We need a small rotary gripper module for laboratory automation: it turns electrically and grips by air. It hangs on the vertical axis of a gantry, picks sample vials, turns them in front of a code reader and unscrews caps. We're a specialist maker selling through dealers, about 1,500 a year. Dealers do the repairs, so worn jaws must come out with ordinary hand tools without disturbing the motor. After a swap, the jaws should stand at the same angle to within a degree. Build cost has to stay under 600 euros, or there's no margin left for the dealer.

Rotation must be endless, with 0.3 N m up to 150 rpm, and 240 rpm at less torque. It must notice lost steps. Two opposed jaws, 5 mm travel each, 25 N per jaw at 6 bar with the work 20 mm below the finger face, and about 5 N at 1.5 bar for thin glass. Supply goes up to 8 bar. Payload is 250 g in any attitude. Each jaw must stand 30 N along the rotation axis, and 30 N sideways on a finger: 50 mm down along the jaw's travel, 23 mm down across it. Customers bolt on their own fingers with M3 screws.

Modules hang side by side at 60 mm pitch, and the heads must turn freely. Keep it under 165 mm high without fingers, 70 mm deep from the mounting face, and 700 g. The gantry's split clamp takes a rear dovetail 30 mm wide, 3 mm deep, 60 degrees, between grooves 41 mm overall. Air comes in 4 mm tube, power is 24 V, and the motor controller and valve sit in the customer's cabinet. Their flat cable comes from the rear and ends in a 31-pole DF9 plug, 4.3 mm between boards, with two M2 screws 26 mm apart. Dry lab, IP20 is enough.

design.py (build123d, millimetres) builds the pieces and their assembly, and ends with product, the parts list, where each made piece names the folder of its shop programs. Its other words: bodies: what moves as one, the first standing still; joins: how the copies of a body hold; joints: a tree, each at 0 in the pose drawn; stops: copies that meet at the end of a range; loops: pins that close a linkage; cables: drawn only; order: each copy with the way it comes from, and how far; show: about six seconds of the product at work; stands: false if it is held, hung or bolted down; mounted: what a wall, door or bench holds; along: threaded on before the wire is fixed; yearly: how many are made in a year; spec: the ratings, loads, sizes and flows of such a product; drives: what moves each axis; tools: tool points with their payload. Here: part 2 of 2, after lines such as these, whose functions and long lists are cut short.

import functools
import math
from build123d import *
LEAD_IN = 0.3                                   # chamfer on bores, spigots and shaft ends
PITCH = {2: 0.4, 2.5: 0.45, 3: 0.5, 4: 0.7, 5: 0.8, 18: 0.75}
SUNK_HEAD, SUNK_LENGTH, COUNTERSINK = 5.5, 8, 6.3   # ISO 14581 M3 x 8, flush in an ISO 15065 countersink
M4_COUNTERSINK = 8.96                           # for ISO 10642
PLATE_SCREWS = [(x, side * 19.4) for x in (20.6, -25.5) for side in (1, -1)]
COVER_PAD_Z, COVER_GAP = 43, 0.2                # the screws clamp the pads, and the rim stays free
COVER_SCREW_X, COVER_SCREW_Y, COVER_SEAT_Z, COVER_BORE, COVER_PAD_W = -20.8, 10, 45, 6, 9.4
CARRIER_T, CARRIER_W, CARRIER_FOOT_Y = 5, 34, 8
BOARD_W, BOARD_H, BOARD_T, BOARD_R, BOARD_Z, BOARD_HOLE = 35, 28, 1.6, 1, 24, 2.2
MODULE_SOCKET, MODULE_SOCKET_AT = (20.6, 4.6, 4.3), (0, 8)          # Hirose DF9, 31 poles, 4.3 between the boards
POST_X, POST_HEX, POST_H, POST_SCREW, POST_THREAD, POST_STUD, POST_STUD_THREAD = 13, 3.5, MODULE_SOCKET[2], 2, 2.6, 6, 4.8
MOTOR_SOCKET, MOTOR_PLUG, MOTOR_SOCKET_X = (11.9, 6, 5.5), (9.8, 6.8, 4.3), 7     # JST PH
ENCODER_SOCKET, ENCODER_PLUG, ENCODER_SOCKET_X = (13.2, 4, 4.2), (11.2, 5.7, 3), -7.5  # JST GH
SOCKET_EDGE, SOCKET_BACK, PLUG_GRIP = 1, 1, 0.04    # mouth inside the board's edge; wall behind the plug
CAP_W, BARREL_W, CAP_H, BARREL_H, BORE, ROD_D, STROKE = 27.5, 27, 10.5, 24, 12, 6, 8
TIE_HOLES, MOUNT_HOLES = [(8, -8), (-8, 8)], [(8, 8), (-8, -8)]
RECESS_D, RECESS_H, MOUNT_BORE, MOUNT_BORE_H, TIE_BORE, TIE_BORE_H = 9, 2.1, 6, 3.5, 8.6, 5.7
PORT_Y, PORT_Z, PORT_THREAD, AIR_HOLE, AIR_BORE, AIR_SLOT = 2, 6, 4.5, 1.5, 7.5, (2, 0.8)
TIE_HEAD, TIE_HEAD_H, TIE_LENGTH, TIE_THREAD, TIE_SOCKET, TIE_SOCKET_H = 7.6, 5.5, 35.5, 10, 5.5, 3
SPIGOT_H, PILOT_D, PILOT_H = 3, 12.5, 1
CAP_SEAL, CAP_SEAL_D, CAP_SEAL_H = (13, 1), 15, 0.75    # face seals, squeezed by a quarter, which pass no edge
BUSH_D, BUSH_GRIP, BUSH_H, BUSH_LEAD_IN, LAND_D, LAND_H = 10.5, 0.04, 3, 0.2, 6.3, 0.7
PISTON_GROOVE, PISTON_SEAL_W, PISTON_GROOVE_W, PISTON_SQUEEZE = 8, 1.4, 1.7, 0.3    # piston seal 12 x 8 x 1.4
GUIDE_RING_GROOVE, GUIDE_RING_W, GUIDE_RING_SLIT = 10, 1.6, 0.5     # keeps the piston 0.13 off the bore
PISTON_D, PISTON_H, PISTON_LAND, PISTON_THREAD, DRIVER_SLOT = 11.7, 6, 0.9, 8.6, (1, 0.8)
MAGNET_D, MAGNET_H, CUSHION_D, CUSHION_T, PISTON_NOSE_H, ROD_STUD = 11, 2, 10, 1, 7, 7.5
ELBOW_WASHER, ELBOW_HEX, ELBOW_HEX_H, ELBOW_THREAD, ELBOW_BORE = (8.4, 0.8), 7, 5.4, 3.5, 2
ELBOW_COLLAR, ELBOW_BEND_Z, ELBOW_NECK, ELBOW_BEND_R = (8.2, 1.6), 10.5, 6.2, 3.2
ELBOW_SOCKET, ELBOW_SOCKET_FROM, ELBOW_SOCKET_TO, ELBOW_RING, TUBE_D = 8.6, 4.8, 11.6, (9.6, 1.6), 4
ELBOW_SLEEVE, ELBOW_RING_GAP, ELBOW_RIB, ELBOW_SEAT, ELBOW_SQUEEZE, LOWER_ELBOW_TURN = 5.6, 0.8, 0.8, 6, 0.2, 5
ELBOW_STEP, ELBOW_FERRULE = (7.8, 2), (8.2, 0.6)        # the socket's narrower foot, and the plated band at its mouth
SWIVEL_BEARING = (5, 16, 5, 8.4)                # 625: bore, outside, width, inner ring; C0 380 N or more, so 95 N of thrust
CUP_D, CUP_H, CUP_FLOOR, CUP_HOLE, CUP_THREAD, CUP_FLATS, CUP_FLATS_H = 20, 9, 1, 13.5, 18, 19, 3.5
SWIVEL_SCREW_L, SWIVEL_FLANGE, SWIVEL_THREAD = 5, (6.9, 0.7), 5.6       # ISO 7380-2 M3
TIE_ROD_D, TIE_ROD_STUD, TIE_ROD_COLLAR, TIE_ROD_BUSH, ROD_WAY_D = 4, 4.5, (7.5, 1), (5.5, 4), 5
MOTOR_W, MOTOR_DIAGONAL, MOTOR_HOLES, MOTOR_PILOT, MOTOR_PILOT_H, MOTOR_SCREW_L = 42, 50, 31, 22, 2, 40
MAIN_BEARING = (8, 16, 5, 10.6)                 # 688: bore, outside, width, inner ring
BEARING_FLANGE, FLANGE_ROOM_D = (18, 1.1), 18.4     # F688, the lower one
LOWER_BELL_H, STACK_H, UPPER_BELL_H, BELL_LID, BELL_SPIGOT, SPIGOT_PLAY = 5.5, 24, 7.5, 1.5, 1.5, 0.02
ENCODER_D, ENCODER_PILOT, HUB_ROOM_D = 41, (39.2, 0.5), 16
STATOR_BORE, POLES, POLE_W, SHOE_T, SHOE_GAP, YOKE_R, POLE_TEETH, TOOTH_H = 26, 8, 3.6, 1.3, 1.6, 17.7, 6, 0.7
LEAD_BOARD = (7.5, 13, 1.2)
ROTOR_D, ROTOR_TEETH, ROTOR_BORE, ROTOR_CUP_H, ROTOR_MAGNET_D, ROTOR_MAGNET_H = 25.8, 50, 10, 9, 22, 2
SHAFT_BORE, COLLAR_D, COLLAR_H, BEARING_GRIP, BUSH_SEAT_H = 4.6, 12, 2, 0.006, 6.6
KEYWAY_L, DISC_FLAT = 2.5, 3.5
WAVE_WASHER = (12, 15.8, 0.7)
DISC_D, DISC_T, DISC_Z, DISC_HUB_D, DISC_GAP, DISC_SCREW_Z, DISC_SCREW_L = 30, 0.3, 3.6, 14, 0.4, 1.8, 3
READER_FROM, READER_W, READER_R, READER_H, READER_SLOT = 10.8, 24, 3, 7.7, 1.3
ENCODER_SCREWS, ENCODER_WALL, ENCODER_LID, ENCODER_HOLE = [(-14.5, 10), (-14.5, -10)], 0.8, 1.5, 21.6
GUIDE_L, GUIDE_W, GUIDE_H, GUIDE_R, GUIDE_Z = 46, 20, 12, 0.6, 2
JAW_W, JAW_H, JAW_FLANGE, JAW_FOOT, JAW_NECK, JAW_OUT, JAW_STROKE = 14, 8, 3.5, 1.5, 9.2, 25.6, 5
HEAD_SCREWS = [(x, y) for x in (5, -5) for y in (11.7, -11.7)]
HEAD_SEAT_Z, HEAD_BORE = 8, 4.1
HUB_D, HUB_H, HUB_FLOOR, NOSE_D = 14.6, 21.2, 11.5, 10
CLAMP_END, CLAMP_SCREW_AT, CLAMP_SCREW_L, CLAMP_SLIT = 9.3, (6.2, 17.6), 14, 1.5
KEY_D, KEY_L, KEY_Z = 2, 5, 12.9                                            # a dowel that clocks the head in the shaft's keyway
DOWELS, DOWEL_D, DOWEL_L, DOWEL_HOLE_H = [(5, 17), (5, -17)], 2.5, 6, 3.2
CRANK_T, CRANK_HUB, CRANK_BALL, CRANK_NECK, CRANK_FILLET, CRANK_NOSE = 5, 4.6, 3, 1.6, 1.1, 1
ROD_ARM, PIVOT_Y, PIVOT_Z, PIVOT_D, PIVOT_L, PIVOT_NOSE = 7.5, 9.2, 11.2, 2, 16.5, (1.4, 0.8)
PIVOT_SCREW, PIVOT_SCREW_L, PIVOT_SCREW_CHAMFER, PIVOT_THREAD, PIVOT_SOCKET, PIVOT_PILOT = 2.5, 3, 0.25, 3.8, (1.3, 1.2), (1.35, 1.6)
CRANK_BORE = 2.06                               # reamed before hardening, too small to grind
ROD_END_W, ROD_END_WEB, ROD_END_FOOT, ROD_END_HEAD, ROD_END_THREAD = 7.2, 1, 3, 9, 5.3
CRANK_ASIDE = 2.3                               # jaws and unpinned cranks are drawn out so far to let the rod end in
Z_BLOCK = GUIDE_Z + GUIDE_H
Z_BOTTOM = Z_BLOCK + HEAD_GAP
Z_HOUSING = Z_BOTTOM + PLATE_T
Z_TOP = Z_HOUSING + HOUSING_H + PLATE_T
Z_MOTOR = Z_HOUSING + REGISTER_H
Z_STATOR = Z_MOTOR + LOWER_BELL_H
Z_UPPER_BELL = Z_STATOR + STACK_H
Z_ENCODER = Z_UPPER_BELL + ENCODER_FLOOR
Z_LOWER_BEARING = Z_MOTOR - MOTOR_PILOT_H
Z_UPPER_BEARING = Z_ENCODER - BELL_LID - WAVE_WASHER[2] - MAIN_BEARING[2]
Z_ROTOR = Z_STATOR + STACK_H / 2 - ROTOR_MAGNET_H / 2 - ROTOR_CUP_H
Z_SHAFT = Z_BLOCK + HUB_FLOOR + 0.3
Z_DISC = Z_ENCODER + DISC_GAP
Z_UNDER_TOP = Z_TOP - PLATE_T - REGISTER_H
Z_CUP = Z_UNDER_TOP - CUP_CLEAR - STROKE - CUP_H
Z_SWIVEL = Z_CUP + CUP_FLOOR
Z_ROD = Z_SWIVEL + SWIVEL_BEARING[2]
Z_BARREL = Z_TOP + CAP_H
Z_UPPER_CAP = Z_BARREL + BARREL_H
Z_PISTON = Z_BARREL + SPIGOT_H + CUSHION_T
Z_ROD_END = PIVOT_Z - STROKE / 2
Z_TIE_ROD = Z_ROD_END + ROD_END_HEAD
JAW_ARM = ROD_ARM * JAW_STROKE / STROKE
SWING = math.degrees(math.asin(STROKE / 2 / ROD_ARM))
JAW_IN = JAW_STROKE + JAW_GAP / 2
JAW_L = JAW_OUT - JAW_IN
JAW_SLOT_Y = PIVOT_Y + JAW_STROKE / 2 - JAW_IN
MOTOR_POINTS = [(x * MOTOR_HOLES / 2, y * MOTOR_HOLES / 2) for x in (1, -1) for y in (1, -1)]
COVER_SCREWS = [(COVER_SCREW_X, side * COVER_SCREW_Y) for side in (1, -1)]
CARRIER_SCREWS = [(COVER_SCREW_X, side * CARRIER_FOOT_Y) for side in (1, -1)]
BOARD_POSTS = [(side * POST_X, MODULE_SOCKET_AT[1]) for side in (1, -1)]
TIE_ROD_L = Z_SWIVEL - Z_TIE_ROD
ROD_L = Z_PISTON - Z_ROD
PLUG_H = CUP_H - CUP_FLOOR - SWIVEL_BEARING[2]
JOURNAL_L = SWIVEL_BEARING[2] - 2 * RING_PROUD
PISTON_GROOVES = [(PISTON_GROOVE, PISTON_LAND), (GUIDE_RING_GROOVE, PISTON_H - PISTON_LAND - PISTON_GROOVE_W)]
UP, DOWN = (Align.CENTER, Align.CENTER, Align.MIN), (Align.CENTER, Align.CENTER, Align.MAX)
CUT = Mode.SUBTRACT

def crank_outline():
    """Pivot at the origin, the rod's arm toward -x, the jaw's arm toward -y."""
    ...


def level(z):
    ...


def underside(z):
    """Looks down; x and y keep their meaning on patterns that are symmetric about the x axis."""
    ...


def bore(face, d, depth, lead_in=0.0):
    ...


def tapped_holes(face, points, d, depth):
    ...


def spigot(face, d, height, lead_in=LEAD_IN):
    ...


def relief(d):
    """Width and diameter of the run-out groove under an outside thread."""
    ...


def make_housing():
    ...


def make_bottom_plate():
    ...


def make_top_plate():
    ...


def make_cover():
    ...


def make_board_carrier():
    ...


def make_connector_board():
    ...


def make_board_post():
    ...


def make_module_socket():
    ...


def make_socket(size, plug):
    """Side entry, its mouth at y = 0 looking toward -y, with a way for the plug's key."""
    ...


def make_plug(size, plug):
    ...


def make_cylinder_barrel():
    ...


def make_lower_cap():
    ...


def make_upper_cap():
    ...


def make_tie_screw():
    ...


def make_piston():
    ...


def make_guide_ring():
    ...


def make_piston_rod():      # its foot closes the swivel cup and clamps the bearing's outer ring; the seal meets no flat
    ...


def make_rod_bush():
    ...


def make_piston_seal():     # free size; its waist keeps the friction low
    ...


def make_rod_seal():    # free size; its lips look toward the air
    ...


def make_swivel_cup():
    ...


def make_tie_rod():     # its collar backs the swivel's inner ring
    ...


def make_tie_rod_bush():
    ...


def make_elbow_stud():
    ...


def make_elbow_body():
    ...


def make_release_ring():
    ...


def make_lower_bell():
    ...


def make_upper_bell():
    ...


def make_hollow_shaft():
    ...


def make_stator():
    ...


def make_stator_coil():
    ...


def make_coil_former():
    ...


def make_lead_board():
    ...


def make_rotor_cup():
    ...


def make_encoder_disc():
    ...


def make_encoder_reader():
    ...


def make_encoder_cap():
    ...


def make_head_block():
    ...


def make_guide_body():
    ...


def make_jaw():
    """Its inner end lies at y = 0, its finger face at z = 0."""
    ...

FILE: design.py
def make_bell_crank():
    with BuildPart() as crank:
        extrude(crank_outline(), CRANK_T / 2, both=True)
        for face in (level(CRANK_T / 2), underside(-CRANK_T / 2)):
            bore(face, CRANK_BORE, CRANK_T / 2, LEAD_IN)
    return crank.part


def make_pivot_pin():       # its threaded head draws it out of its blind hole
    socket, depth = PIVOT_SOCKET
    with BuildPart() as pin:
        spigot(level(-PIVOT_SCREW_L), PIVOT_SCREW, PIVOT_SCREW_L, PIVOT_SCREW_CHAMFER)
        Cylinder(PIVOT_D / 2, PIVOT_L - PIVOT_NOSE[1], align=DOWN)
        with Locations(level(-PIVOT_L)):
            Cone(PIVOT_NOSE[0] / 2, PIVOT_D / 2, PIVOT_NOSE[1], align=UP)
        bore(level(0), *PIVOT_PILOT)
        hex_socket(0, socket, depth)
    return pin.part


def make_rod_end():
    with BuildPart() as end:
        with Locations(level(-ROD_END_FOOT)):
            Box(CRANK_T, ROD_END_W, ROD_END_FOOT + ROD_END_HEAD, align=UP)
        with PolarLocations(ROD_END_WEB / 2, 2, start_angle=90):
            Box(ROD_END_W, CRANK_T, CRANK_BALL, align=(Align.MIN, Align.CENTER, Align.CENTER), mode=CUT)
        chamfer([e for e in end.edges(Select.LAST).filter_by(Axis.X) if abs(e.center().Y) > ROD_END_WEB], LEAD_IN)
        tapped_holes(level(ROD_END_HEAD), [(0, 0)], 3, ROD_END_THREAD)
    return end.part


# ---- Standard parts
def make_ring(inside, outside, height):
    with BuildPart() as ring:
        Cylinder(outside / 2, height, align=UP)
        bore(level(height), inside, height)
    return ring.part


def make_bearing(size, flange=None):
    """The inner ring with its raceway, and the outer ring with its balls and shields."""
    inside, outside, width, shoulder = size
    pitch_r, ball_r = (outside + inside) / 4, (outside - inside) * 0.15
    with BuildPart() as inner:
        add(make_ring(inside, shoulder, width))
        with Locations(level(width / 2)):
            Torus(pitch_r, ball_r + 0.02, mode=CUT)
    with BuildPart() as outer:
        for face in (level(width / 2), underside(width / 2)):
            spigot(face, outside, width / 2, 0.2)
        if flange:
            Cylinder(flange[0] / 2, flange[1], align=UP)
        bore(level(width), shoulder + 0.4, width)
        for face in (level(width), underside(0)):
            bore(face, 2 * pitch_r + 1.3 * ball_r, 0.3)
        with Locations(level(width / 2)), PolarLocations(pitch_r, 8):
            Sphere(ball_r)
    return inner.part, outer.part


def make_o_ring(inside, cord):
    with BuildPart() as seal:
        Torus((inside + cord) / 2, cord / 2)
    return seal.part


def hex_socket(z, across, depth):
    with BuildSketch(level(z)) as sketch:
        RegularPolygon(across / 2, 6, major_radius=False)
    extrude(sketch.sketch, -depth, mode=CUT)


def make_cap_screw(d, length):      # ISO 4762
    head, key = {2: (3.8, 1.5), 2.5: (4.5, 2), 3: (5.5, 2.5)}[d]
    with BuildPart() as screw:
        spigot(level(0), head, d, d / 10)
        spigot(underside(0), d, length, 0.12 * d)
        hex_socket(d, key, 0.55 * d)
    return screw.part


def make_set_screw(d, length):      # ISO 4026
    with BuildPart() as screw:
        spigot(underside(0), d, length, 0.12 * d)
        hex_socket(0, d / 2, 0.4 * length)
    return screw.part


def make_countersunk_screw(length):     # ISO 14581 M3, hexalobular socket T10
    with BuildPart() as screw:
        Cone(1.5, COUNTERSINK / 2, COUNTERSINK / 2 - 1.5, align=DOWN)
        Cylinder(SUNK_HEAD / 2, COUNTERSINK, mode=Mode.INTERSECT)
        spigot(underside(0), 3, length, 0.36)
        with BuildSketch():
            Circle(1.4)
            with PolarLocations(1.55, 6):
                Circle(0.55, mode=CUT)
        extrude(amount=-1, mode=CUT)
    return screw.part


def make_cylinder_screw():      # ISO 10642 M4 x 10
    with BuildPart() as screw:
        Cone(2, M4_COUNTERSINK / 2, M4_COUNTERSINK / 2 - 2, align=DOWN)
        spigot(underside(0), 4, 10, 0.4)
        hex_socket(0, 2.5, 1.8)
    return screw.part


def make_swivel_screw():        # ISO 7380-2 M3
    with BuildPart() as screw:
        spigot(level(0), *SWIVEL_FLANGE, 0.2)
        spigot(level(0), 5.2, 1.65, 0.95)
        spigot(underside(0), 3, SWIVEL_SCREW_L, 0.36)
        hex_socket(1.65, 2, 1.1)
    return screw.part


def make_dowel(d, length):      # ISO 2338
    with BuildPart() as pin:
        for face in (level(length / 2), underside(length / 2)):
            spigot(face, d, length / 2, d / 10)
    return pin.part


if __name__ == "__main__":
    flip, sides = Rot(180, 0, 0), (Rot(0, 0, 0), Rot(0, 0, 180))
    z_cylinder_top = Z_UPPER_CAP + CAP_H
    on_board = Plane((COVER_SCREW_X - CARRIER_T / 2, 0, Z_TOP + BOARD_Z), x_dir=(0, -1, 0), z_dir=(-1, 0, 0)).location
    at_motor_socket, at_encoder_socket = (on_board * Pos(x, SOCKET_EDGE - BOARD_H / 2, BOARD_T) for x in (MOTOR_SOCKET_X, ENCODER_SOCKET_X))
    ports = [Plane((CAP_W / 2, PORT_Y, z), x_dir=(0, 1, 0), z_dir=(1, 0, 0)).location * Rot(0, 0, turn)
             for z, turn in ((Z_TOP + PORT_Z, LOWER_ELBOW_TURN), (z_cylinder_top - PORT_Z, 0))]
    at_pivot = Plane((0, PIVOT_Y, PIVOT_Z), x_dir=(0, 1, 0), z_dir=(1, 0, 0)).location
    at_elbow_mouth = Pos(ELBOW_SOCKET_TO, 0, ELBOW_BEND_Z) * Rot(0, 90, 0)
    z_piston_seal, z_guide_ring = (Z_PISTON + z + PISTON_GROOVE_W / 2 for _, z in PISTON_GROOVES)
    locating_inner, locating_outer = make_bearing(MAIN_BEARING, BEARING_FLANGE)
    main_inner, main_outer = make_bearing(MAIN_BEARING)
    swivel_inner, swivel_outer = make_bearing(SWIVEL_BEARING)
    plate_screw, coil, former, rotor_cup = make_countersunk_screw(SUNK_LENGTH), make_stator_coil(), make_coil_former(), make_rotor_cup()
    jaw, crank, tie_screw = make_jaw(), make_bell_crank(), make_tie_screw()

    assembly = Compound(children=[
        Pos(0, 0, Z_HOUSING) * make_housing(),  # Housing-1
        Pos(0, 0, Z_BOTTOM) * make_bottom_plate(),  # Bottom plate-1
        Pos(0, 0, Z_TOP) * make_top_plate(),  # Top plate-1
        *[Pos(x, y, Z_TOP) * plate_screw for x, y in PLATE_SCREWS],  # Countersunk screw
        *[Pos(x, y, Z_BOTTOM) * flip * plate_screw for x, y in PLATE_SCREWS],  # Countersunk screw
        *[Pos(x, y, Z_UNDER_TOP) * flip * plate_screw for x, y in CARRIER_SCREWS],  # Countersunk screw
        Pos(0, 0, Z_TOP + COVER_GAP) * make_cover(),  # Cover-1
        *[Pos(x, y, Z_TOP + COVER_GAP + COVER_SEAT_Z) * make_cap_screw(2.5, 8) for x, y in COVER_SCREWS],  # Cover screw
        Pos(COVER_SCREW_X, 0, Z_TOP) * make_board_carrier(),  # Board carrier-1
        on_board * make_connector_board(),  # Connector board-1
        *[on_board * Pos(x, y, BOARD_T) * make_board_post() for x, y in BOARD_POSTS],  # Board post
        on_board * Pos(*MODULE_SOCKET_AT, BOARD_T) * make_module_socket(),  # Module socket-1
        at_motor_socket * make_socket(MOTOR_SOCKET, MOTOR_PLUG),  # Motor socket-1
        at_motor_socket * make_plug(MOTOR_SOCKET, MOTOR_PLUG),  # Motor plug-1
        at_encoder_socket * make_socket(ENCODER_SOCKET, ENCODER_PLUG),  # Encoder socket-1
        at_encoder_socket * make_plug(ENCODER_SOCKET, ENCODER_PLUG),  # Encoder plug-1

        Pos(0, 0, Z_TOP) * make_lower_cap(),  # Lower cap-1
        Pos(0, 0, Z_BARREL) * make_cylinder_barrel(),  # Cylinder barrel-1
        Pos(0, 0, Z_UPPER_CAP) * make_upper_cap(),  # Upper cap-1
        *[Pos(x, y, z_cylinder_top - TIE_BORE_H) * tie_screw for x, y in TIE_HOLES],  # Tie screw
        *[Pos(x, y, Z_UNDER_TOP) * flip * make_cylinder_screw() for x, y in MOUNT_HOLES],  # Cylinder screw
        *[Pos(0, 0, z) * make_o_ring(*CAP_SEAL) for z in (Z_BARREL + CAP_SEAL_H / 2, Z_UPPER_CAP - CAP_SEAL_H / 2)],  # Cap seal
        Pos(0, 0, Z_TOP - PILOT_H) * make_rod_bush(),  # Rod bush-1
        Pos(0, 0, Z_TOP - PILOT_H + BUSH_H) * make_rod_seal(),  # Rod seal-1
        Pos(0, 0, Z_PISTON) * make_piston(),  # Piston-1
        Pos(0, 0, z_piston_seal) * make_piston_seal(),  # Piston seal-1
        Pos(0, 0, z_guide_ring - GUIDE_RING_W / 2) * make_guide_ring(),  # Guide ring-1
        Pos(0, 0, Z_PISTON + PISTON_H) * make_ring(ROD_D, MAGNET_D, MAGNET_H),  # Piston magnet-1
        *[Pos(0, 0, Z_PISTON + z) * make_ring(ROD_D, CUSHION_D, CUSHION_T) for z in (-CUSHION_T, PISTON_H + MAGNET_H)],  # Cushion
        Pos(0, 0, Z_ROD) * make_piston_rod(),  # Piston rod-1
        *[at * make_elbow_stud() for at in ports],  # Elbow stud
        *[at * Pos(0, 0, -ELBOW_SQUEEZE) * make_ring(ELBOW_SEAT, ELBOW_WASHER[0], ELBOW_WASHER[1] + ELBOW_SQUEEZE) for at in ports],  # Elbow seal
        *[at * make_elbow_body() for at in ports],  # Elbow body
        *[at * at_elbow_mouth * Pos(0, 0, -ELBOW_FERRULE[1]) * make_ring(ELBOW_SLEEVE, *ELBOW_FERRULE) for at in ports],  # Elbow ferrule
        *[at * at_elbow_mouth * make_release_ring() for at in ports],  # Release ring

        Pos(0, 0, Z_CUP) * make_swivel_cup(),  # Swivel cup-1
        Pos(0, 0, Z_SWIVEL) * swivel_inner,  # Swivel inner ring-1
        Pos(0, 0, Z_SWIVEL) * swivel_outer,  # Swivel outer ring-1
        Pos(0, 0, Z_ROD) * make_swivel_screw(),  # Swivel screw-1
        Pos(0, 0, Z_TIE_ROD) * make_tie_rod(),  # Tie rod-1
        Pos(0, 0, Z_SHAFT + BUSH_SEAT_H - TIE_ROD_BUSH[1]) * make_tie_rod_bush(),  # Tie rod bush-1

        Pos(0, 0, Z_MOTOR) * make_lower_bell(),  # Lower bell-1
        Pos(0, 0, Z_STATOR) * make_stator(),  # Stator-1
        *[Pos(0, 0, Z_STATOR + STACK_H / 2) * Rot(0, 0, k * 360 / POLES) * coil for k in range(POLES)],  # Stator coil
        *[at * former for at in (Pos(0, 0, Z_STATOR) * flip, Pos(0, 0, Z_UPPER_BELL))],  # Coil former
        Pos(0, 0, Z_UPPER_BELL) * make_lead_board(),  # Lead board-1
        Pos(0, 0, Z_UPPER_BELL) * make_upper_bell(),  # Upper bell-1
        *[Pos(x, y, Z_BOTTOM) * flip * make_countersunk_screw(MOTOR_SCREW_L) for x, y in MOTOR_POINTS],  # Motor screw
        Pos(0, 0, Z_SHAFT) * make_hollow_shaft(),  # Hollow shaft-1
        *[Pos(0, 0, Z_ROTOR + k * (ROTOR_CUP_H + ROTOR_MAGNET_H)) * Rot(0, 0, k * 180 / ROTOR_TEETH) * rotor_cup for k in (0, 1)],  # Rotor cup
        Pos(0, 0, Z_ROTOR + ROTOR_CUP_H) * make_ring(ROTOR_BORE, ROTOR_MAGNET_D, ROTOR_MAGNET_H),  # Rotor magnet-1
        Pos(0, 0, Z_LOWER_BEARING) * locating_inner,  # Locating inner ring-1
        Pos(0, 0, Z_LOWER_BEARING) * locating_outer,  # Locating outer ring-1
        Pos(0, 0, Z_UPPER_BEARING) * main_inner,  # Main inner ring-1
        Pos(0, 0, Z_UPPER_BEARING) * main_outer,  # Main outer ring-1
        Pos(0, 0, Z_UPPER_BEARING + MAIN_BEARING[2]) * make_ring(*WAVE_WASHER),  # Wave washer-1
        Pos(0, 0, Z_DISC) * make_encoder_disc(),  # Encoder disc-1
        Pos(0, -DISC_FLAT - DISC_SCREW_L, Z_DISC + DISC_SCREW_Z) * Rot(90, 0, 0) * make_set_screw(2, DISC_SCREW_L),  # Disc screw-1
        Pos(0, 0, Z_ENCODER) * make_encoder_reader(),  # Encoder reader-1
        Pos(0, 0, Z_ENCODER) * make_encoder_cap(),  # Encoder cap-1
        *[Pos(x, y, Z_ENCODER + READER_H + ENCODER_LID) * make_cap_screw(2, 12) for x, y in ENCODER_SCREWS],  # Encoder screw

        Pos(0, 0, Z_BLOCK) * make_head_block(),  # Head block-1
        Pos(0, 0, Z_BLOCK) * Pos(-HUB_D / 2, *CLAMP_SCREW_AT) * Rot(0, -90, 0) * make_cap_screw(3, CLAMP_SCREW_L),  # Hub screw-1
        Pos(0, -HUB_D / 2, Z_BLOCK + KEY_Z) * Rot(-90, 0, 0) * make_dowel(KEY_D, KEY_L),  # Key pin-1
        Pos(0, 0, GUIDE_Z) * make_guide_body(),  # Guide body-1
        *[Pos(x, y, Z_BLOCK + HEAD_SEAT_Z) * make_cap_screw(2, 12) for x, y in HEAD_SCREWS],  # Head screw
        *[Pos(x, y, Z_BLOCK - DOWEL_L / 2) * make_dowel(DOWEL_D, DOWEL_L) for x, y in DOWELS],  # Head dowel
        *[Pos(-GUIDE_W / 2, y, PIVOT_Z) * Rot(0, -90, 0) * make_pivot_pin() for y in (PIVOT_Y, -PIVOT_Y)],  # Pivot pin
        Pos(0, 0, Z_ROD_END) * make_rod_end(),  # Rod end-1
        *[side * at_pivot * Rot(0, 0, SWING) * crank for side in sides],  # Bell crank
        *[side * Pos(0, JAW_IN, 0) * jaw for side in sides],  # Jaw
    ])


def made(folder, material, finish, **more):
    return {"folder": folder, "material": material, "finish": finish, **more}


def bought(name, material, finish, grams, **more):
    return {"bought": name, "material": material, "finish": finish, "grams": grams, **more}


def thread(male, d, start, end):
    """start and end are points, or heights on the piece's axis."""
    start, end = (list(p) if isinstance(p, tuple) else [0, 0, p] for p in (start, end))
    return {"male": male, "d": d, "pitch": PITCH[d], "from": start, "to": end}


def copies(name, *numbers):
    return [f"{name}-{k}" for k in numbers or (1,)]


def put(names, way=None, travel=0):
    return {"put": names, "from": way, "travel": travel} if way else {"put": names}


ABOVE, BELOW, AHEAD, BEHIND = [0, 0, 1], [0, 0, -1], [1, 0, 0], [-1, 0, 0]
PLATE, PROFILE, TEMPERED, STAINLESS = "aluminium 6061-T6", "aluminium 6063-T6", "alloy steel 42CrMo4", "stainless steel 303"
STATOR = "wound stator for hybrid stepper motor, 42 mm, stack 24 mm, 1.8 deg, 24 V, 0.9 A, 6.6 ohm, 0.36 N m to 150 rpm"
ROTOR = "rotor for hybrid stepper motor, 42 mm, stack 24 mm, 50 teeth"
ELBOW = "push-in elbow fitting M5 for 4 mm tube, 10 bar"
X_PLUGS = COVER_SCREW_X - CARRIER_T / 2 - BOARD_T
Z_SOCKETS = Z_TOP + BOARD_Z - BOARD_H / 2 + SOCKET_EDGE - SOCKET_BACK
ROD_BALL_Y = PIVOT_Y - ROD_ARM * math.cos(math.radians(SWING))
JAW_BALL_Z = PIVOT_Z - JAW_ARM * math.cos(math.radians(SWING))
FLANGED = "flanged ball bearing F688-2Z, 8 x 16 x 5, flange 18 x 1.1"
MOTOR_STEPS = [
    put(["Lower bell-1"]),
    put(["Locating outer ring-1", "Locating inner ring-1"], BELOW, 10),
    {"group": "rotor", "steps": [
        put(["Hollow shaft-1"]),
        put(["Tie rod bush-1"], BELOW, 10),
        put(copies("Rotor cup", 1, 2) + ["Rotor magnet-1"], ABOVE, 39),
        put(["Main outer ring-1", "Main inner ring-1"], ABOVE, 16)]},
    put(["@rotor"], ABOVE, 30),
    put(["Stator-1", *copies("Stator coil", *range(1, POLES + 1)), *copies("Coil former", 1, 2), "Lead board-1"], ABOVE, 44),
    put(["Wave washer-1"], ABOVE, 12),
    put(["Upper bell-1"], ABOVE, 18)]
# The guide lies on its front face, so each part stays where it is put, and the pins go straight down.
# T-slot, pins, grooves and the cranks' ends take PTFE-filled lithium grease, NLGI 2.
HEAD_STEPS = [
    put(["Guide body-1"]),
    put(["Jaw-1"], [0, 1, 0], 22),
    put(["Jaw-2"], [0, -1, 0], 22),
    put(["Bell crank-1"], ABOVE, 10),
    put(["Bell crank-2"], ABOVE, 10),
    {**put(["Rod end-1"], ABOVE, 12),
     "aside": {f"{name}-{k}": [0, side * CRANK_ASIDE, 0] for name in ("Jaw", "Bell crank") for k, side in ((1, 1), (2, -1))}},
    put(["Pivot pin-1"], BEHIND, 20),
    put(["Pivot pin-2"], BEHIND, 20),
    put(copies("Head dowel", 1, 2), ABOVE, 6),
    {"group": "block", "steps": [put(["Head block-1"]), put(["Key pin-1"], [0, -1, 0], 20)]},
    put(["@block"], ABOVE, 8),
    put(copies("Head screw", 1, 2, 3, 4), ABOVE, 18)]
# Built in the open, where spanners reach the flats of cup and rod, and tried for leaks before it meets the housing
TOP_STEPS = [
    put(["Top plate-1"]),
    {"group": "rod cap", "steps": [put(["Lower cap-1"]), put(["Rod seal-1"], BELOW, 8), put(["Rod bush-1"], BELOW, 6)]},
    put(["@rod cap"], ABOVE, 6),
    put(copies("Cylinder screw", 1, 2), BELOW, 14),
    put(["Board carrier-1"], ABOVE, 6),
    put(copies("Countersunk screw", 9, 10), BELOW, 12),
    {"group": "swivel", "steps": [
        put(["Tie rod-1"]),
        put(["Swivel outer ring-1", "Swivel inner ring-1"], ABOVE, 8),
        put(["Swivel screw-1"], ABOVE, 8),
        put(["Swivel cup-1"], BELOW, 84),
        put(["Piston rod-1"], ABOVE, 6)]},      # 3 N m, between the 19 and the 7 mm flats
    put(["@swivel"], BELOW, 30),
    {"group": "piston", "steps": [
        put(["Piston-1"]),
        put(["Piston seal-1"], BELOW, 6),
        put(["Guide ring-1"], ABOVE, 12),
        put(["Piston magnet-1"], ABOVE, 8),
        put(["Cushion-2"], ABOVE, 6),
        put(["Cushion-1"], BELOW, 4)]},
    put(["@piston"], ABOVE, 10),
    {"group": "barrel", "steps": [put(["Cylinder barrel-1"]), put(["Cap seal-1"], BELOW, 4), put(["Cap seal-2"], ABOVE, 4)]},
    put(["@barrel"], ABOVE, 20),                # grease keeps the O-rings in their seats
    put(["Upper cap-1"], ABOVE, 6),
    put(copies("Tie screw", 1, 2), ABOVE, 45)]

product = {
    "name": "Rotary gripper module, electric rotation and pneumatic grip",
    "yearly": 1500,
    "pieces": {
        "Housing": made("housing", PROFILE, "anodised aluminium"),
        "Bottom plate": made("bottom_plate", PLATE, "anodised aluminium"),
        "Top plate": made("top_plate", PLATE, "anodised aluminium"),
        "Cover": made("cover", "PA6-GF30", "#262626 plastic"),
        "Board carrier": made("board_carrier", PLATE, "aluminium",
                              threads=[thread(False, POST_SCREW, (-CARRIER_T / 2, x, BOARD_Z + y), (CARRIER_T / 2, x, BOARD_Z + y)) for x, y in BOARD_POSTS]),
        "Connector board": made("connector_board", "FR4", "green plastic"),
        "Board post": made("board_post", "brass C360", "brass",
                           threads=[thread(True, POST_SCREW, -POST_STUD, POST_STUD_THREAD - POST_STUD), thread(False, POST_SCREW, POST_H, POST_H - POST_THREAD)]),
        "Lower cap": made("lower_cap", PROFILE, "anodised aluminium",
                          threads=[thread(False, 4, (x, y, CAP_H), (x, y, 0)) for x, y in TIE_HOLES + MOUNT_HOLES]),
        "Cylinder barrel": made("cylinder_barrel", PROFILE, "anodised aluminium"),
        "Upper cap": made("upper_cap", PROFILE, "anodised aluminium"),
        "Tie screw": made("tie_screw", TEMPERED, "blackened steel", threads=[thread(True, 4, -TIE_LENGTH, TIE_THREAD - TIE_LENGTH)]),
        "Rod bush": made("rod_bush", "phosphor bronze", "bronze"),
        "Piston": made("piston", PLATE, "aluminium", threads=[thread(False, 4, 0, PISTON_THREAD)]),
        "Piston rod": made("piston_rod", STAINLESS, "stainless steel",
                           threads=[thread(True, 4, ROD_L + ROD_STUD, ROD_L + relief(4)[0]), thread(True, CUP_THREAD, 0, PLUG_H)]),
        "Swivel cup": made("swivel_cup", PLATE, "aluminium", threads=[thread(False, CUP_THREAD, CUP_H, CUP_H - PLUG_H)]),
        "Tie rod": made("tie_rod", STAINLESS, "stainless steel",
                        threads=[thread(True, 3, -TIE_ROD_STUD, -relief(3)[0]), thread(False, 3, TIE_ROD_L + JOURNAL_L, TIE_ROD_L + JOURNAL_L - SWIVEL_THREAD)]),
        "Lower bell": made("lower_bell", PLATE, "aluminium"),
        "Upper bell": made("upper_bell", PLATE, "aluminium"),
        "Hollow shaft": made("hollow_shaft", STAINLESS, "stainless steel"),
        "Head block": made("head_block", PLATE, "anodised aluminium"),
        "Guide body": made("guide_body", PLATE, "anodised aluminium",
                           threads=[thread(False, PIVOT_SCREW, (-GUIDE_W / 2, y, PIVOT_Z - GUIDE_Z), (PIVOT_THREAD - GUIDE_W / 2, y, PIVOT_Z - GUIDE_Z))
                                    for y in (PIVOT_Y, -PIVOT_Y)]),
        "Pivot pin": made("pivot_pin", TEMPERED, "steel", threads=[thread(True, PIVOT_SCREW, 0, -PIVOT_SCREW_L)]),
        "Rod end": made("rod_end", TEMPERED, "blackened steel", threads=[thread(False, 3, ROD_END_HEAD, ROD_END_HEAD - ROD_END_THREAD)]),
        "Bell crank": made("bell_crank", TEMPERED, "blackened steel"),
        "Jaw": made("jaw", TEMPERED, "blackened steel"),

        "Stator": bought(STATOR, "electrical steel", "blackened steel", 140),
        "Stator coil": bought(STATOR, "copper", "copper", 3.6),
        "Coil former": bought(STATOR, "PBT-GF30", "white plastic", 0.7),
        "Lead board": bought(STATOR, "FR4", "green plastic", 0.3),
        "Rotor cup": bought(ROTOR, "electrical steel", "steel", 28.3),
        "Rotor magnet": bought(ROTOR, "neodymium", "nickel", 4.5),

        "Encoder disc": bought("code wheel 30 mm, 500 lines with index set to the flat, hub for 8 mm D-shaft", "aluminium", "aluminium", 2,
                               threads=[thread(False, 2, (0, -DISC_HUB_D / 2, DISC_SCREW_Z), (0, -DISC_FLAT, DISC_SCREW_Z))]),
        "Encoder reader": bought("optical encoder module, A, B and index, RS422, 5 V 60 mA", "PC", "black plastic", 2),
        "Encoder cap": bought("dust cap for 41 mm kit encoder", "PC", "dark grey plastic", 2),
        "Locating inner ring": bought(FLANGED, "bearing steel 100Cr6", "steel", 1.3),
        "Locating outer ring": bought(FLANGED, "bearing steel 100Cr6", "steel", 3.1),
        "Main inner ring": {"bought": "BEARING 688"},
        "Main outer ring": {"bought": "BEARING 688"},
        "Swivel inner ring": {"bought": "BEARING 625"},
        "Swivel outer ring": {"bought": "BEARING 625"},
        "Wave washer": bought("wave spring washer 12 x 15.8, free height 1.5, 15 N", "spring steel", "blackened steel", 0.1, flexible=True),
        "Tie rod bush": bought("polymer plain bush 4 x 5.5 x 4", "acetal (POM)", "dark grey plastic", 0.07),
        "Piston magnet": bought("ring magnet 11 x 6 x 2, plastic-bonded", "neodymium", "dark grey plastic", 0.8),
        "Guide ring": bought("slit piston guide ring 12 x 10 x 1.6", "acetal (POM)", "white plastic", 0.08, flexible=True),
        "Cushion": bought("polyurethane washer 6 x 10 x 1", "TPU", "#c8a040 rubber", 0.06),
        "Cap seal": {"bought": "ORING 13x1", "material": "rubber NBR"},
        "Rod seal": bought("pneumatic rod lip seal 6 x 9 x 2, 10 bar", "rubber NBR", "black rubber", 0.08),
        "Piston seal": bought("pneumatic piston seal 12 x 8 x 1.4, double-acting, 10 bar", "rubber NBR", "black rubber", 0.1),
        "Elbow stud": bought(ELBOW, "brass", "nickel", 2.5, threads=[thread(True, 5, 0, -ELBOW_THREAD)]),
        "Elbow seal": bought(ELBOW, "rubber NBR", "black rubber", 0.05),
        "Elbow body": bought(ELBOW, "PBT-GF30", "black plastic", 1),
        "Elbow ferrule": bought(ELBOW, "brass", "nickel", 0.15),
        "Release ring": bought(ELBOW, "acetal (POM)", "#0a96dc plastic", 0.2),
        "Module socket": bought("socket Hirose DF9, 31 poles, 0.5 A a contact", "PA6", "beige plastic", 0.5),
        "Motor socket": bought("socket JST PH S4B-PH-SM4-TB, 4 poles, 2 A", "PA6", "beige plastic", 0.4),
        "Motor plug": bought("plug JST PHR-4, 4 poles, 2 A", "PA6", "white plastic", 0.3),
        "Encoder socket": bought("socket JST GH SM08B-GHS-TB, 8 poles, 1 A", "PA6", "beige plastic", 0.3),
        "Encoder plug": bought("plug JST GHR-08V-S, 8 poles, 1 A", "PA6", "white plastic", 0.2),
        "Countersunk screw": bought("countersunk screw ISO 14581 M3x8", "stainless steel", "stainless steel", 0.5,
                                    threads=[thread(True, 3, 1.5 - COUNTERSINK / 2, -SUNK_LENGTH)]),
        "Cover screw": {"bought": "ISO4762 M2.5x8", "finish": "stainless steel"},
        "Cylinder screw": {"bought": "ISO10642 M4x10"},
        "Motor screw": bought("countersunk screw with ISO 14581 head, M3x40", "stainless steel", "stainless steel", 1.9,
                              threads=[thread(True, 3, 1.5 - COUNTERSINK / 2, -MOTOR_SCREW_L)]),
        "Encoder screw": {"bought": "ISO4762 M2x12"},
        "Head screw": {"bought": "ISO4762 M2x12", "finish": "stainless steel"},
        "Hub screw": {"bought": "ISO4762 M3x14"},
        "Key pin": {"bought": "ISO2338 2x5"},
        "Disc screw": {"bought": "ISO4026 M2x3"},
        "Swivel screw": bought("flanged button screw ISO 7380-2 M3x5", "steel", "blackened steel", 0.5, threads=[thread(True, 3, 0, -SWIVEL_SCREW_L)]),
        "Head dowel": {"bought": "ISO2338 2.5x6"},
    },
    "bodies": {
        "frame": ["Housing-1"],
        "head": ["Hollow shaft-1", *copies("Rotor cup", 1, 2), "Rotor magnet-1", "Locating inner ring-1", "Main inner ring-1", "Tie rod bush-1",
                 "Encoder disc-1", "Disc screw-1", "Head block-1", "Hub screw-1", "Key pin-1", "Guide body-1",
                 *copies("Head screw", 1, 2, 3, 4), *copies("Head dowel", 1, 2), *copies("Pivot pin", 1, 2)],
        "piston": ["Piston-1", "Piston seal-1", "Guide ring-1", "Piston magnet-1", *copies("Cushion", 1, 2), "Piston rod-1", "Swivel cup-1",
                   "Swivel outer ring-1"],
        "tie rod": ["Tie rod-1", "Swivel inner ring-1", "Swivel screw-1", "Rod end-1"],
        "crank 1": ["Bell crank-1"], "crank 2": ["Bell crank-2"], "jaw 1": ["Jaw-1"], "jaw 2": ["Jaw-2"],
    },
    "joins": [
        ["Rod bush-1", "Lower cap-1", "press"],
        ["Piston magnet-1", "Piston-1", "glue"],
        ["Cushion-1", "Piston-1", "glue"],
        ["Cushion-2", "Piston magnet-1", "glue"],
        *[[name, "Hollow shaft-1", "glue"] for name in copies("Rotor cup", 1, 2)],
        *[[name, "Hollow shaft-1", "press"] for name in ("Locating inner ring-1", "Main inner ring-1")],
        ["Tie rod bush-1", "Hollow shaft-1", "press"],      # shut in by the key pin; drawn at its fitted size
        ["Locating outer ring-1", "Lower bell-1", "glue"],  # bearing retainer takes up the play of its seat and its flange
        ["Head block-1", "Hollow shaft-1", "clamp"],
        ["Key pin-1", "Head block-1", "press"],
        *[[name, "Guide body-1", "press"] for name in copies("Head dowel", 1, 2)],
        *[[f"{kind} socket-1", "Connector board-1", "solder"] for kind in ("Module", "Motor", "Encoder")],
        # The plugs hold by a friction lock (PH) and a latch (GH), and pull out by hand
        *[[f"{kind} plug-1", f"{kind} socket-1", "press"] for kind in ("Motor", "Encoder")],
        # Medium threadlocker on the threads that turn, strike or shake; they still undo with hand tools
        ["Piston-1", "Piston rod-1", "glue"],
        ["Swivel cup-1", "Piston rod-1", "glue"],
        ["Swivel screw-1", "Tie rod-1", "glue"],
        ["Rod end-1", "Tie rod-1", "glue"],
        ["Disc screw-1", "Encoder disc-1", "glue"],
        *[[name, "Upper bell-1", "glue"] for name in copies("Motor screw", 1, 2, 3, 4)],
        *[[name, "Lower cap-1", "glue"] for name in copies("Cylinder screw", 1, 2) + copies("Tie screw", 1, 2)],
        ["Hub screw-1", "Head block-1", "glue"],
        *[[name, "Guide body-1", "glue"] for name in copies("Head screw", 1, 2, 3, 4) + copies("Pivot pin", 1, 2)],
    ],
    "joints": [
        {"name": "rotation", "type": "hinge", "on": "frame", "moves": "head", "at": [0, 0, Z_LOWER_BEARING], "axis": ABOVE},
        # The piston is round, and only its seals' drag keeps it from turning with the head
        {"name": "grip", "type": "slide", "on": "frame", "moves": "piston", "at": [0, 0, Z_PISTON], "axis": ABOVE, "range": [0, STROKE]},
        {"name": "tie rod", "type": "slide", "on": "head", "moves": "tie rod", "at": [0, 0, Z_SHAFT], "axis": ABOVE, "range": [0, STROKE]},
        *[{"name": f"crank {k}", "type": "hinge", "on": "head", "moves": f"crank {k}", "at": [0, side * PIVOT_Y, PIVOT_Z],
           "axis": [-side, 0, 0], "range": [0, 2 * SWING]} for k, side in ((1, 1), (2, -1))],
        *[{"name": f"jaw {k}", "type": "slide", "on": "head", "moves": f"jaw {k}", "at": [0, side * JAW_IN, JAW_H - JAW_FLANGE / 2],
           "axis": [0, -side, 0], "range": [0, JAW_STROKE]} for k, side in ((1, 1), (2, -1))],
    ],
    "loops": [
        {"between": ["piston", "tie rod"], "at": [0, 0, Z_SWIVEL + SWIVEL_BEARING[2] / 2], "axis": ABOVE},
        *[{"between": ["tie rod", f"crank {k}"], "type": "slot", "at": [0, side * ROD_BALL_Y, Z_ROD_END], "axis": AHEAD, "along": [0, 1, 0]}
          for k, side in ((1, 1), (2, -1))],
        *[{"between": [f"jaw {k}", f"crank {k}"], "type": "slot", "at": [0, side * (JAW_IN + JAW_SLOT_Y), JAW_BALL_Z], "axis": AHEAD, "along": ABOVE}
          for k, side in ((1, 1), (2, -1))],
    ],
    "stops": [{"joint": "grip", "at": 0, "between": ["Cushion-1", "Lower cap-1"]},
              {"joint": "grip", "at": STROKE, "between": ["Cushion-2", "Upper cap-1"]}],
    # Less 3 N for its seals, the piston pulls 10, 48 and 65 N at 1.5, 6 and 8 bar. With the work 20 mm under the jaws and greased
    # faces (friction 0.1), the 8:5 cranks leave 5, 25 and 34 N at each jaw at the ends of its stroke, and a tenth more in the middle.
    # One-way flow controls at the valve set the piston's speed.
    # The stepper gives its torque to 150 rpm, and less up to the 240 rpm that stand here
    "drives": [{"joint": "rotation", "by": ["Stator-1", "Rotor cup-1"], "rated": 0.36, "peak": 0.36, "speed": 1440, "brake": False},
               {"joint": "grip", "by": ["Cylinder barrel-1", "Piston-1"], "rated": 48, "peak": 65, "speed": 50, "brake": False}],
    "tools": [{"on": "Guide body-1", "at": [0, 0, 0], "payload_kg": 0.25}],
    # Rails, from the stepper controller in its own cabinet, through the 31-pole socket:
    #   phases A and B, 24 V chopped at 0.9 A, two contacts a lead -> motor socket -> 4 x AWG 26 -> stator's lead board
    #   5 V, 60 mA, and A, B, index as RS422 pairs -> encoder socket -> 8 x AWG 30, twisted pairs -> encoder reader
    # The socket's other row stays free. The flat cable's plug is screwed to the two posts, which take its pull.
    # No brake, fan or stop button: the controller takes the torque off. An outside 5/2 valve with two coils feeds the elbows with 1.5 to 8 bar.
    "cables": [
        {"d": 2.4, "finish": "grey plastic", "through": [
            ["frame", [-24, -3, Z_UPPER_BELL + LEAD_BOARD[2]], ABOVE],
            ["frame", [-25.5, -11, Z_ENCODER + READER_H], ABOVE],       # a bow of slack, for plugging in
            ["frame", [X_PLUGS - MOTOR_SOCKET[2] / 2, -MOTOR_SOCKET_X, Z_UNDER_TOP], ABOVE],
            ["frame", [X_PLUGS - MOTOR_SOCKET[2] / 2, -MOTOR_SOCKET_X, Z_SOCKETS + MOTOR_SOCKET[1] - MOTOR_PLUG[1]], ABOVE]]},
        {"d": 2.4, "finish": "black plastic", "through": [
            ["frame", [-ENCODER_PILOT[0] / 2, 0, Z_ENCODER + READER_H / 2], BEHIND],
            ["frame", [X_PLUGS - ENCODER_SOCKET[2], 2, (Z_ENCODER + READER_H + Z_UNDER_TOP) / 2], ABOVE],
            ["frame", [X_PLUGS - ENCODER_SOCKET[2] / 2, -ENCODER_SOCKET_X, Z_SOCKETS + ENCODER_SOCKET[1] - ENCODER_PLUG[1]], ABOVE]]},
    ],
    "order": [
        put(["Bottom plate-1"]),
        {"group": "motor", "steps": MOTOR_STEPS},
        put(["@motor"], ABOVE, 20),
        put(copies("Motor screw", 1, 2, 3, 4), BELOW, 43),
        put(["Encoder disc-1"], ABOVE, 8),
        put(["Disc screw-1"], [0, -1, 0], 20),
        put(["Encoder reader-1"], BEHIND, 20),
        put(["Encoder cap-1"], ABOVE, 12),
        put(copies("Encoder screw", 1, 2), ABOVE, 15),
        put(["Housing-1"], ABOVE, 54),
        put(copies("Countersunk screw", 5, 6, 7, 8), BELOW, 12),
        {"group": "top", "steps": TOP_STEPS},
        put(["@top"], ABOVE, 94),       # the leads hang back over the housing's rim, and the plate's open notch comes down round them
        put(copies("Countersunk screw", 1, 2, 3, 4), ABOVE, 12),
        # The head goes on and comes off with the module closed. With its jaws shut it hangs a stroke low, clear of the keyway and of the
        # hole for the holding pin, and is screwed onto the tie rod with 0.3 N m. Then it is pushed up against the bearing and clamped.
        {"group": "head", "steps": HEAD_STEPS},
        put(["@head"], BELOW, 30),
        put(["Hub screw-1"], BEHIND, 40),
        *[put([f"{name}-{k}" for name in ("Elbow stud", "Elbow seal", "Elbow body", "Elbow ferrule", "Release ring")], AHEAD, 15) for k in (1, 2)],
        {"group": "board", "steps": [put(["Connector board-1"]), put(["Module socket-1", "Motor socket-1", "Encoder socket-1"], BEHIND, 8)]},
        put(["@board"], BEHIND, 12),
        put(copies("Board post", 1, 2), BEHIND, 12),
        {"put": ["Motor plug-1", "Encoder plug-1"], "path": [[0, 0, -5.5], [-12, 0, 0]]},
        put(["Cover-1"], ABOVE, 52),
        put(copies("Cover screw", 1, 2), ABOVE, 14),
    ],
    "show": [{"move": {"grip": STROKE}, "seconds": 0.7},
             {"move": {"rotation": 720}, "seconds": 2.2},
             {"move": {"rotation": 0}, "seconds": 2.2},
             {"move": {"grip": 0}, "seconds": 0.7}],
    "stands": False,
    "mounted": ["Housing-1"],
    "spec": {
        "grams": 675, "volts": 24, "ip": 20,
        "flows": [{"of": "air", "bar": 6, "in": [CAP_W / 2 + ELBOW_BEND_Z, PORT_Y + ELBOW_SOCKET_FROM, z_port], "out": [0, AIR_BORE / 2 - 0.4, z_room], "bore": 1.2}
                  for z_port, z_room in ((Z_TOP + PORT_Z, Z_BARREL + SPIGOT_H / 2), (Z_UPPER_CAP + CAP_H - PORT_Z, Z_UPPER_CAP - 2 * SPIGOT_H))],
        "work": [{"drive": "grip", "by": "fluid", "out": "jaw 1", "travel": JAW_STROKE, "newtons": 25, "rated": 48}],
        # A jaw bears 30 N along the axis, and through a finger 1.5 N m along its stroke and 0.7 N m across it
        "loads": [{"on": "Jaw-1", "newtons": 30, "way": BELOW},
                  {"on": "Jaw-1", "newtons": 30, "way": [0, -1, 0], "at": [0, JAW_IN + JAW_L / 2, -50]},
                  {"on": "Jaw-1", "newtons": 30, "way": AHEAD, "at": [0, JAW_IN + JAW_L / 2, -23]},
                  {"on": "Rod end-1", "newtons": 87, "way": ABOVE},     # through the swivel, gripping outward at 8 bar
                  {"joint": "rotation", "newton_metres": 0.3}, {"in": "Cylinder barrel-1", "bar": 8}],
    },
}
